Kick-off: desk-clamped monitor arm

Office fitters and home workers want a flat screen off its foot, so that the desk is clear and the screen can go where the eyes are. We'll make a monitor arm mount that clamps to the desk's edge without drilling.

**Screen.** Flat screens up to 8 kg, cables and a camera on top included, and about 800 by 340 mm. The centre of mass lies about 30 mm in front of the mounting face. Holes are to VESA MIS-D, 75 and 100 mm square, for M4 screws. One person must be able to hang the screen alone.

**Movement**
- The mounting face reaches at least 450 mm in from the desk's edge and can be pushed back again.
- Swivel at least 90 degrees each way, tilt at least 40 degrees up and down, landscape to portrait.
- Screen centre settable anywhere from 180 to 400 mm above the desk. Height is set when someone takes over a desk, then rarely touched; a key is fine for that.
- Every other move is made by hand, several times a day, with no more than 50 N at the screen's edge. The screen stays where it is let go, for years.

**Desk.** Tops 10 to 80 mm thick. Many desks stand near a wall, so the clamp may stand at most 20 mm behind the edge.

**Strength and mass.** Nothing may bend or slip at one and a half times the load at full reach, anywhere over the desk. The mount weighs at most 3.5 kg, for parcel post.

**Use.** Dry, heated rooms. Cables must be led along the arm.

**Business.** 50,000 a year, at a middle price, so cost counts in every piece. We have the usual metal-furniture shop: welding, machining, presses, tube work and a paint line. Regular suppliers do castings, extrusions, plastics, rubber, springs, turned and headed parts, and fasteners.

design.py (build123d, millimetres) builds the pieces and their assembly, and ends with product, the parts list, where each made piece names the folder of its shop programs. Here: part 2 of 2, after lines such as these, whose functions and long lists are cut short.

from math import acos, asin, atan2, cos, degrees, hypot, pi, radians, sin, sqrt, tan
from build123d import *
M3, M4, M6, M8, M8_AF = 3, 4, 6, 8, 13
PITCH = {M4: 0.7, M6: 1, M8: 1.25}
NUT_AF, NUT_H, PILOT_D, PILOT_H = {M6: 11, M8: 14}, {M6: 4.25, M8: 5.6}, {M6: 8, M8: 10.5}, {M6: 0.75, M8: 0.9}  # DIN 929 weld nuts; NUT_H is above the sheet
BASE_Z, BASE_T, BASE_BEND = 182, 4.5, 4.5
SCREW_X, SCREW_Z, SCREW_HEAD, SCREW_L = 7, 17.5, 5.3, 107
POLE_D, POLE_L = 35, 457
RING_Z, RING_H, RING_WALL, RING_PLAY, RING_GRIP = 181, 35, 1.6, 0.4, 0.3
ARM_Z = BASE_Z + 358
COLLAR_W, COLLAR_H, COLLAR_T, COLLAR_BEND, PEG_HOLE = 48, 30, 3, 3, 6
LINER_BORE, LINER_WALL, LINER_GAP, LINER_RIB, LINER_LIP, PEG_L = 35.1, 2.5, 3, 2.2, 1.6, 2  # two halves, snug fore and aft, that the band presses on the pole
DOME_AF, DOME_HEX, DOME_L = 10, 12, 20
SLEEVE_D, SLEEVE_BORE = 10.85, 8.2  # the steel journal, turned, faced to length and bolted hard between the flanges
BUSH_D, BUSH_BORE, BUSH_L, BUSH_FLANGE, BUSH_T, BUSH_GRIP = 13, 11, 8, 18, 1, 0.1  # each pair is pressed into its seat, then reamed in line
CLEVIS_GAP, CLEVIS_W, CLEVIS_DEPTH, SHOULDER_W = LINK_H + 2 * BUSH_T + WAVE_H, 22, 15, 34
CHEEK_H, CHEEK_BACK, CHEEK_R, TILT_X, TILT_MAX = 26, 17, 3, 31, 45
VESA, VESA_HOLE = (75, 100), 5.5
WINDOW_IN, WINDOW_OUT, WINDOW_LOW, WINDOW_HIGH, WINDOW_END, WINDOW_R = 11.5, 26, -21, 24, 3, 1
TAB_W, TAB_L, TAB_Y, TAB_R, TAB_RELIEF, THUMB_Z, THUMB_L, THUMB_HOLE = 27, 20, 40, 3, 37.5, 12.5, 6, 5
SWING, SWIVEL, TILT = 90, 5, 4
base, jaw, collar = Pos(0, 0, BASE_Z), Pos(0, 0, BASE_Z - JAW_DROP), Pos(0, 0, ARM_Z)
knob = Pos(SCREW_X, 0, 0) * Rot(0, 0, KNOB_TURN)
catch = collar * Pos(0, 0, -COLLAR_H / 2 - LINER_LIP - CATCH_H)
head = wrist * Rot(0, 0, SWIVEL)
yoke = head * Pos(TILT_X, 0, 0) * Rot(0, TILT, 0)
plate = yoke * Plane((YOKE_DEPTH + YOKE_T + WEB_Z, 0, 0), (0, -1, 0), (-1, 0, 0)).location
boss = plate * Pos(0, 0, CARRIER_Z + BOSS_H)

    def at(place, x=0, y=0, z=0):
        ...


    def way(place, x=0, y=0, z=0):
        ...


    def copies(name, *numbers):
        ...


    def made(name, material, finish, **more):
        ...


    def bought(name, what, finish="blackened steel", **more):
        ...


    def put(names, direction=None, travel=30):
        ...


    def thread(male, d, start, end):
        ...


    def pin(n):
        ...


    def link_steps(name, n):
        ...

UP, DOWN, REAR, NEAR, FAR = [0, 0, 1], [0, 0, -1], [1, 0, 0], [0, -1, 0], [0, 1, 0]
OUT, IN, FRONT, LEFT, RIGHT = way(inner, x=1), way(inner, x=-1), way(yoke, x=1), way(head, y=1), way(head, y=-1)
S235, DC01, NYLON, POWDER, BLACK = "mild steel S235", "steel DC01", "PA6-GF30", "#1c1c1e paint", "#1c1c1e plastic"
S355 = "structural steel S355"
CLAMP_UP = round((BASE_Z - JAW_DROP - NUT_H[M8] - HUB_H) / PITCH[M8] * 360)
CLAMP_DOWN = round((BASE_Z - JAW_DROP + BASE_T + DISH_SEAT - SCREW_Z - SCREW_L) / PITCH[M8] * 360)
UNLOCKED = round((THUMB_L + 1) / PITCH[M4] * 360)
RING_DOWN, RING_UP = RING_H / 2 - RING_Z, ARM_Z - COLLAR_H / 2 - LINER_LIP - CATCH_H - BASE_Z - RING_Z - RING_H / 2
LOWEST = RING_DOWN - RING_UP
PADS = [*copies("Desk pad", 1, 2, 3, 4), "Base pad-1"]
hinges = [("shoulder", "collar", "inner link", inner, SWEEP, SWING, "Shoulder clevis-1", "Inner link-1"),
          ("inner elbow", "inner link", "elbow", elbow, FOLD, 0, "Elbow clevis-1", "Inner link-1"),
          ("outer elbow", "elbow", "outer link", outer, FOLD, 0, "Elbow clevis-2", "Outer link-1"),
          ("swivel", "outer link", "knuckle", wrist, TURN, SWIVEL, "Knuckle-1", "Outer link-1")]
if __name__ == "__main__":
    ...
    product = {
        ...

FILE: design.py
        "pieces": {
            **made("Base bracket", S355, POWDER), **made("Jaw", S355, POWDER), **made("Desk pad", "rubber EPDM", "black rubber"),
            **made("Base pad", "rubber EPDM", "black rubber"), **made("Link plug", "PP", BLACK), **made("Bush seat", S355, POWDER),
            **made("Clamp screw", "cold-heading steel C10C", "zinc steel", set=True), **made("Knob", NYLON, BLACK),
            **made("Pressure plate", S355, POWDER), **made("Pole", S235, POWDER), **made("Pole foot", S235, POWDER),
            **made("Pole cap", "PP", BLACK), **made("Pole clip", "PP", BLACK, flexible=True), **made("Collar", S355, POWDER),
            **made("Collar liner", NYLON, BLACK), **made("Height gauge", "ABS", BLACK), **made("Stop ring", S355, POWDER), **made("Shoulder clevis", S355, POWDER),
            **made("Inner link", S355, POWDER), **made("Outer link", S355, POWDER), **made("Pivot sleeve", S355, "zinc steel"),
            **made("Pivot bush", NYLON, BLACK), **made("Elbow clevis", S355, POWDER), **made("Cable clip", "PP", BLACK, flexible=True),
            **made("Knuckle", S355, POWDER), **made("Tilt spacer", S235, "zinc steel"), **made("Friction disc", NYLON, BLACK),
            **made("Tilt yoke", S355, POWDER), **made("Pivot rivet", "cold-heading steel C10C", "blackened steel", set=True),
            **made("Carrier", DC01, POWDER), **made("VESA plate", S355, POWDER),
            **bought("Sunk screw", "ISO10642 M6x14"), **bought("Collar screw", "ISO4762 M6x20"), **bought("Collar washer", "ISO7089 M6"),
            **bought("Ring screw", "ISO4762 M6x16"), **bought("Gauge screw", "ISO7380 M3x5"), **bought("Pivot washer", "ISO7089 M8"), **bought("Tilt bolt", "ISO4762 M8x50"),
            **bought("Pivot bolt, thread lock", "ISO7380 M8x45 with locking patch"),  # run home on the sleeve at 12 N m and never adjusted
            **bought("Dome nut", "weld cap nut M6, 20 high", POWDER, material=S235, threads=thread(False, M6, 0, DOME_L - DOME_AF / 2)),
            **bought("Wave washer", "wave washer 11.3 x 18, crest to crest, 3 turns of 0.45, free height 3.4, 107 N/mm", material="spring steel"),
            **bought("Thrust washer", "shim ring DIN 988 8 x 14 x 0.5", material="spring steel"),
            **bought("Disc spring", "disc spring DIN 2093 18 x 8.2 x 1, free height 1.5", material="spring steel"),
            **bought("Weld nut", "weld nut DIN 929 M8", POWDER, material=S235, threads=thread(False, M8, -PILOT_H[M8], NUT_H[M8])),
            **bought("Small weld nut", "weld nut DIN 929 M6", POWDER, material=S235, threads=thread(False, M6, -PILOT_H[M6], NUT_H[M6])),
            **bought("Thumb screw", "knurled thumb screw M4x6, plastic head 15", BLACK, material="steel", grams=3, threads=thread(True, M4, 0, -THUMB_L)),
        },
        "bodies": {
            "frame": ["Base bracket-1"],
            "clamp screw": ["Clamp screw-1", "Knob-1"],
            "pressure plate": ["Pressure plate-1"],
            "pole clip": ["Pole clip-1"],
            "stop ring": ["Stop ring-1", "Small weld nut-3", "Collar washer-3", "Ring screw-1"],
            "collar": ["Collar-1", *copies("Collar liner", 1, 2), *copies("Collar washer", 1, 2), "Collar screw-1", "Dome nut-1", "Height gauge-1", "Gauge screw-1",
                       "Shoulder clevis-1", *pin(1)],
            "inner link": ["Inner link-1", *copies("Bush seat", 1, 2), *copies("Link plug", 1, 2), *copies("Pivot bush", 1, 2, 3, 4), "Cable clip-1"],
            "elbow": [*copies("Elbow clevis", 1, 2), *pin(2), *pin(3)],
            "outer link": ["Outer link-1", *copies("Bush seat", 3, 4), *copies("Link plug", 3, 4), *copies("Pivot bush", 5, 6, 7, 8), "Cable clip-2"],
            "knuckle": ["Knuckle-1", *pin(4), "Tilt spacer-1", *copies("Friction disc", 1, 2)],
            "yoke": ["Tilt yoke-1", "Tilt bolt-1", "Weld nut-2", *copies("Disc spring", 1, 2, 3, 4), "Thrust washer-1", "Friction disc-3", "Pivot rivet-1"],
            "carrier": ["Carrier-1"],
            "screen plate": ["VESA plate-1"],
            "thumb screw": ["Thumb screw-1"],
        },
        "joins": [
            *[[name, "Jaw-1", "weld"] for name in ("Weld nut-1", *copies("Small weld nut", 1, 2))], ["Weld nut-2", "Tilt yoke-1", "weld"], ["Small weld nut-3", "Stop ring-1", "weld"],  # projection welds; the rest are MAG unless marked
            ["Shoulder clevis-1", "Collar-1", "weld"], ["Elbow clevis-1", "Elbow clevis-2", "weld"],  # along the upper and lower bends
            ["Dome nut-1", "Collar-1", "weld"],  # on its lower and rear flats
            ["Pole foot-1", "Pole-1", "weld"],
            *[[name, "Base bracket-1", "glue"] for name in PADS],  # self-adhesive
            *[[f"Bush seat-{n}", link, "weld"] for n, (*_, link) in enumerate(hinges, 1)],  # TIG, all round at both ends and through the wall's depth
            *[[f"Link plug-{n}", link, "press"] for n, (*_, link) in enumerate(hinges, 1)],
            *[[f"Pivot bush-{n}", f"Bush seat-{(n + 1) // 2}", "press"] for n in range(1, 9)],
            ["Knob-1", "Clamp screw-1", "overmould"], ["Pole cap-1", "Pole-1", "press"],
            ["Cable clip-1", "Inner link-1", "clamp"], ["Cable clip-2", "Outer link-1", "clamp"], ["Pivot rivet-1", "Tilt yoke-1", "stake"],
        ],
        "joints": [
            # Desks of 4 to 90 mm; for thin ones the jaw can also be bolted one hole higher
            {"name": "clamp", "type": "screw", "on": "frame", "moves": "clamp screw", "at": at(knob), "axis": UP, "pitch": PITCH[M8], "range": [CLAMP_DOWN, CLAMP_UP]},
            {"name": "pad", "type": "hinge", "on": "clamp screw", "moves": "pressure plate", "at": at(knob, z=SCREW_Z + SCREW_L), "axis": UP},
            {"name": "clip", "type": "turn-slide", "on": "frame", "moves": "pole clip", "at": at(base, z=RING_Z), "axis": UP, "range": [RING_DOWN, RING_UP],
             "holds_by": ["Pole clip-1", "Pole-1"]},
            # The ring screw is slackened for this move, then clamps the ring under the collar
            {"name": "ring", "type": "turn-slide", "on": "frame", "moves": "stop ring", "at": at(catch), "axis": UP, "range": [LOWEST, 0],
             "after": {"clip.slide": RING_DOWN}, "holds_by": ["Stop ring-1", "Pole-1"]},
            # The collar screw is slackened for this move, then shuts the band on the liners. Clip and ring mark the way down
            {"name": "height", "type": "turn-slide", "on": "frame", "moves": "collar", "at": at(collar), "axis": UP, "range": [LOWEST, BASE_Z + POLE_L + COLLAR_H - ARM_Z],
             "after": {"clip.slide": RING_DOWN, "ring.slide": LOWEST}, "comes_out": True, "holds_by": ["Collar liner-1", "Pole-1"]},
            *[{"name": name, "type": "hinge", "on": on, "moves": moves, "at": at(place), "axis": UP, "range": [-limit - pose, limit - pose],
               "holds_by": [f"Wave washer-{n}", f"Pivot bush-{2 * n - 1}"]} for n, (name, on, moves, place, limit, pose, _, _) in enumerate(hinges, 1)],
            # The tilt bolt sets up to 10 N m on two nested disc springs, about 7 as drawn; an 8 kg screen needs 5.3
            {"name": "tilt", "type": "hinge", "on": "knuckle", "moves": "yoke", "at": at(yoke), "axis": LEFT, "range": [-TILT_MAX - TILT, TILT_MAX - TILT],
             "holds_by": ["Friction disc-1", "Tilt yoke-1"]},
            {"name": "rotation", "type": "hinge", "on": "yoke", "moves": "carrier", "at": at(boss), "axis": FRONT, "holds_by": ["Friction disc-3", "Carrier-1"]},
            {"name": "lock", "type": "screw", "on": "carrier", "moves": "thumb screw", "at": at(plate, 0, TAB_Y, THUMB_Z), "axis": way(plate, y=1),
             "pitch": PITCH[M4], "range": [0, UNLOCKED], "comes_out": True},
            {"name": "release", "type": "slide", "on": "carrier", "moves": "screen plate", "at": at(plate), "axis": way(plate, y=1),
             "range": [0, TAB_Y - WINDOW_LOW], "comes_out": True, "after": {"lock": UNLOCKED}, "holds_by": "hand"},  # unlocked, only its weight seats it
        ],
        "stops": [
            {"joint": "clamp", "at": CLAMP_UP, "between": ["Knob-1", "Weld nut-1"]},
            {"joint": "clamp", "at": CLAMP_DOWN, "between": ["Pressure plate-1", "Jaw-1"]},
            {"joint": "clip.slide", "at": RING_DOWN, "between": ["Pole clip-1", "Base bracket-1"]},
            {"joint": "clip.slide", "at": RING_UP, "between": ["Pole clip-1", "Stop ring-1"]},
            {"joint": "ring.slide", "at": LOWEST, "between": ["Stop ring-1", "Pole clip-1"]},
            {"joint": "ring.slide", "at": 0, "between": ["Stop ring-1", "Collar liner-1"]},
            {"joint": "height.slide", "at": LOWEST, "between": ["Collar liner-1", "Stop ring-1"]},
            *[{"joint": name, "at": end - pose, "between": [link, bracket]} for name, _, _, _, limit, pose, bracket, link in hinges for end in (-limit, limit)],
            *[{"joint": "tilt", "at": end - TILT, "between": ["Tilt yoke-1", "Knuckle-1"]} for end in (-TILT_MAX, TILT_MAX)],
            {"joint": "release", "at": 0, "between": ["VESA plate-1", "Carrier-1"]},
        ],

        "order": [  # each weldment is coated before plastics and screws go on
            put("Base bracket"),
            {"group": "pole", "steps": [put("Pole"), put("Pole foot", DOWN)]},
            put("@pole", UP), put(copies("Sunk screw", 3, 4, 5), DOWN, 15), put(PADS, DOWN, 10),
            {"group": "knob", "steps": [put("Clamp screw"), put("Knob", DOWN)]},  # moulded in place over the screw's head
            {"group": "jaw", "steps": [
                put("Jaw"), put("Weld nut", DOWN), put(copies("Small weld nut", 1, 2), [-1, 0, 0]), put("@knob", DOWN, 65), put("Pressure plate", UP, 10)]},
            put("@jaw", [-1, 0, 0], 120), put(copies("Sunk screw", 1, 2), REAR, 15),
            put("Pole cap", UP), put("Pole clip", UP, 300),  # the cap's round edge leads clip and liners onto the pole
            {"group": "stop ring", "steps": [
                put("Stop ring"), put("Small weld nut-3", FAR), put("Collar washer-3", NEAR), put("Ring screw", NEAR)]},
            put("@stop ring", UP, 140),
            {"group": "collar", "steps": [
                put("Collar"), put("Shoulder clevis", [-1, 0, 0]), put("Dome nut", FAR), put("Height gauge", FAR), put("Gauge screw", FAR),
                *[{"put": [f"Collar liner-{n}"], "path": [[0, s * (PEG_L + 0.2), 0], [0, 0, -40]]} for n, s in ((1, -1), (2, 1))],
                put("Collar washer-1", NEAR), put("Collar washer-2", NEAR), put("Collar screw", NEAR)]},
            {"group": "inner link", "steps": link_steps("Inner link", 1)},
            {"group": "outer link", "steps": link_steps("Outer link", 2)},
            {"group": "elbow", "steps": [put("Elbow clevis-1"), put("Elbow clevis-2", OUT)]},
            {"group": "yoke", "steps": [
                put("Tilt yoke"), put("Weld nut-2", RIGHT),
                *[put(name, FRONT) for name in ("Friction disc-3", "Carrier", "Thrust washer", "Disc spring-3", "Disc spring-4", "Pivot rivet")]]},
            {"group": "head", "steps": [
                put("Knuckle"), put("Tilt spacer", way(head, x=-1), 50), put("Friction disc-1", LEFT), put("Friction disc-2", RIGHT), put("@yoke", way(head, x=1), 50),
                put("Disc spring-1", LEFT), put("Disc spring-2", LEFT), put("Tilt bolt", LEFT, 55)]},
            {"group": "arm", "steps": [
                put("@collar"),
                *[step for n, name in enumerate(["@inner link", "@elbow", "@outer link", "@head"], 1)
                  for step in (put(name, OUT, 40), put(f"Pivot washer-{n}", UP), put(f"Pivot bolt, thread lock-{n}", UP, 50))]]},
            put("@arm", UP, 130),
            put("VESA plate", way(plate, y=1), 80), put("Thumb screw", way(plate, y=1), 15),
        ],
        "show": [
            {"move": {"clamp": 1800, "pad": -1800, "ring.slide": -110, "height.slide": -110}, "seconds": 1.5},
            {"move": {"shoulder": -110, "inner elbow": 45, "outer elbow": 45, "swivel": -30}, "seconds": 1.5},
            {"move": {"tilt": -40, "rotation": 90}, "seconds": 1.5},
            {"move": {name: 0 for name in ("clamp", "pad", "ring.slide", "height.slide", "shoulder", "inner elbow", "outer elbow", "swivel", "tilt", "rotation")}, "seconds": 2},
        ],
        "tolerances": {
            "Pivot bush": {"datums": [[BUSH_FLANGE / 2 - 1, 0, 0]], "features": [
                {"at": [(BUSH_D + BUSH_GRIP) / 2, 0, -BUSH_L / 2], "size": "js11"}, {"at": [BUSH_BORE / 2, 0, -BUSH_L / 2], "size": "H8"}]},
            "Pivot sleeve": {"datums": [[SLEEVE_D / 2 - 0.5, 0, 0]], "features": [
                {"at": [SLEEVE_D / 2, 0, CLEVIS_GAP / 2], "size": "h8"}, {"at": [SLEEVE_D / 2 - 0.5, 0, CLEVIS_GAP], "place": 0.05}]},
        },
        "carries": [{"on": ["VESA plate-1"], "newtons": 80}],
        "stands": False,
        "mounted": ["Base bracket-1"],  # the desk is gripped between the pads and the pressure plate
        "spec": {"mates": [["VESA plate-1", f"VESA {pitch}"] for pitch in VESA],
                 "loads": [{"on": "VESA plate-1", "newtons": 80, "way": DOWN, "at": at(plate, z=-30)},  # an 8 kg screen
                           {"on": "Pressure plate-1", "newtons": 1200, "way": DOWN}]},
    }
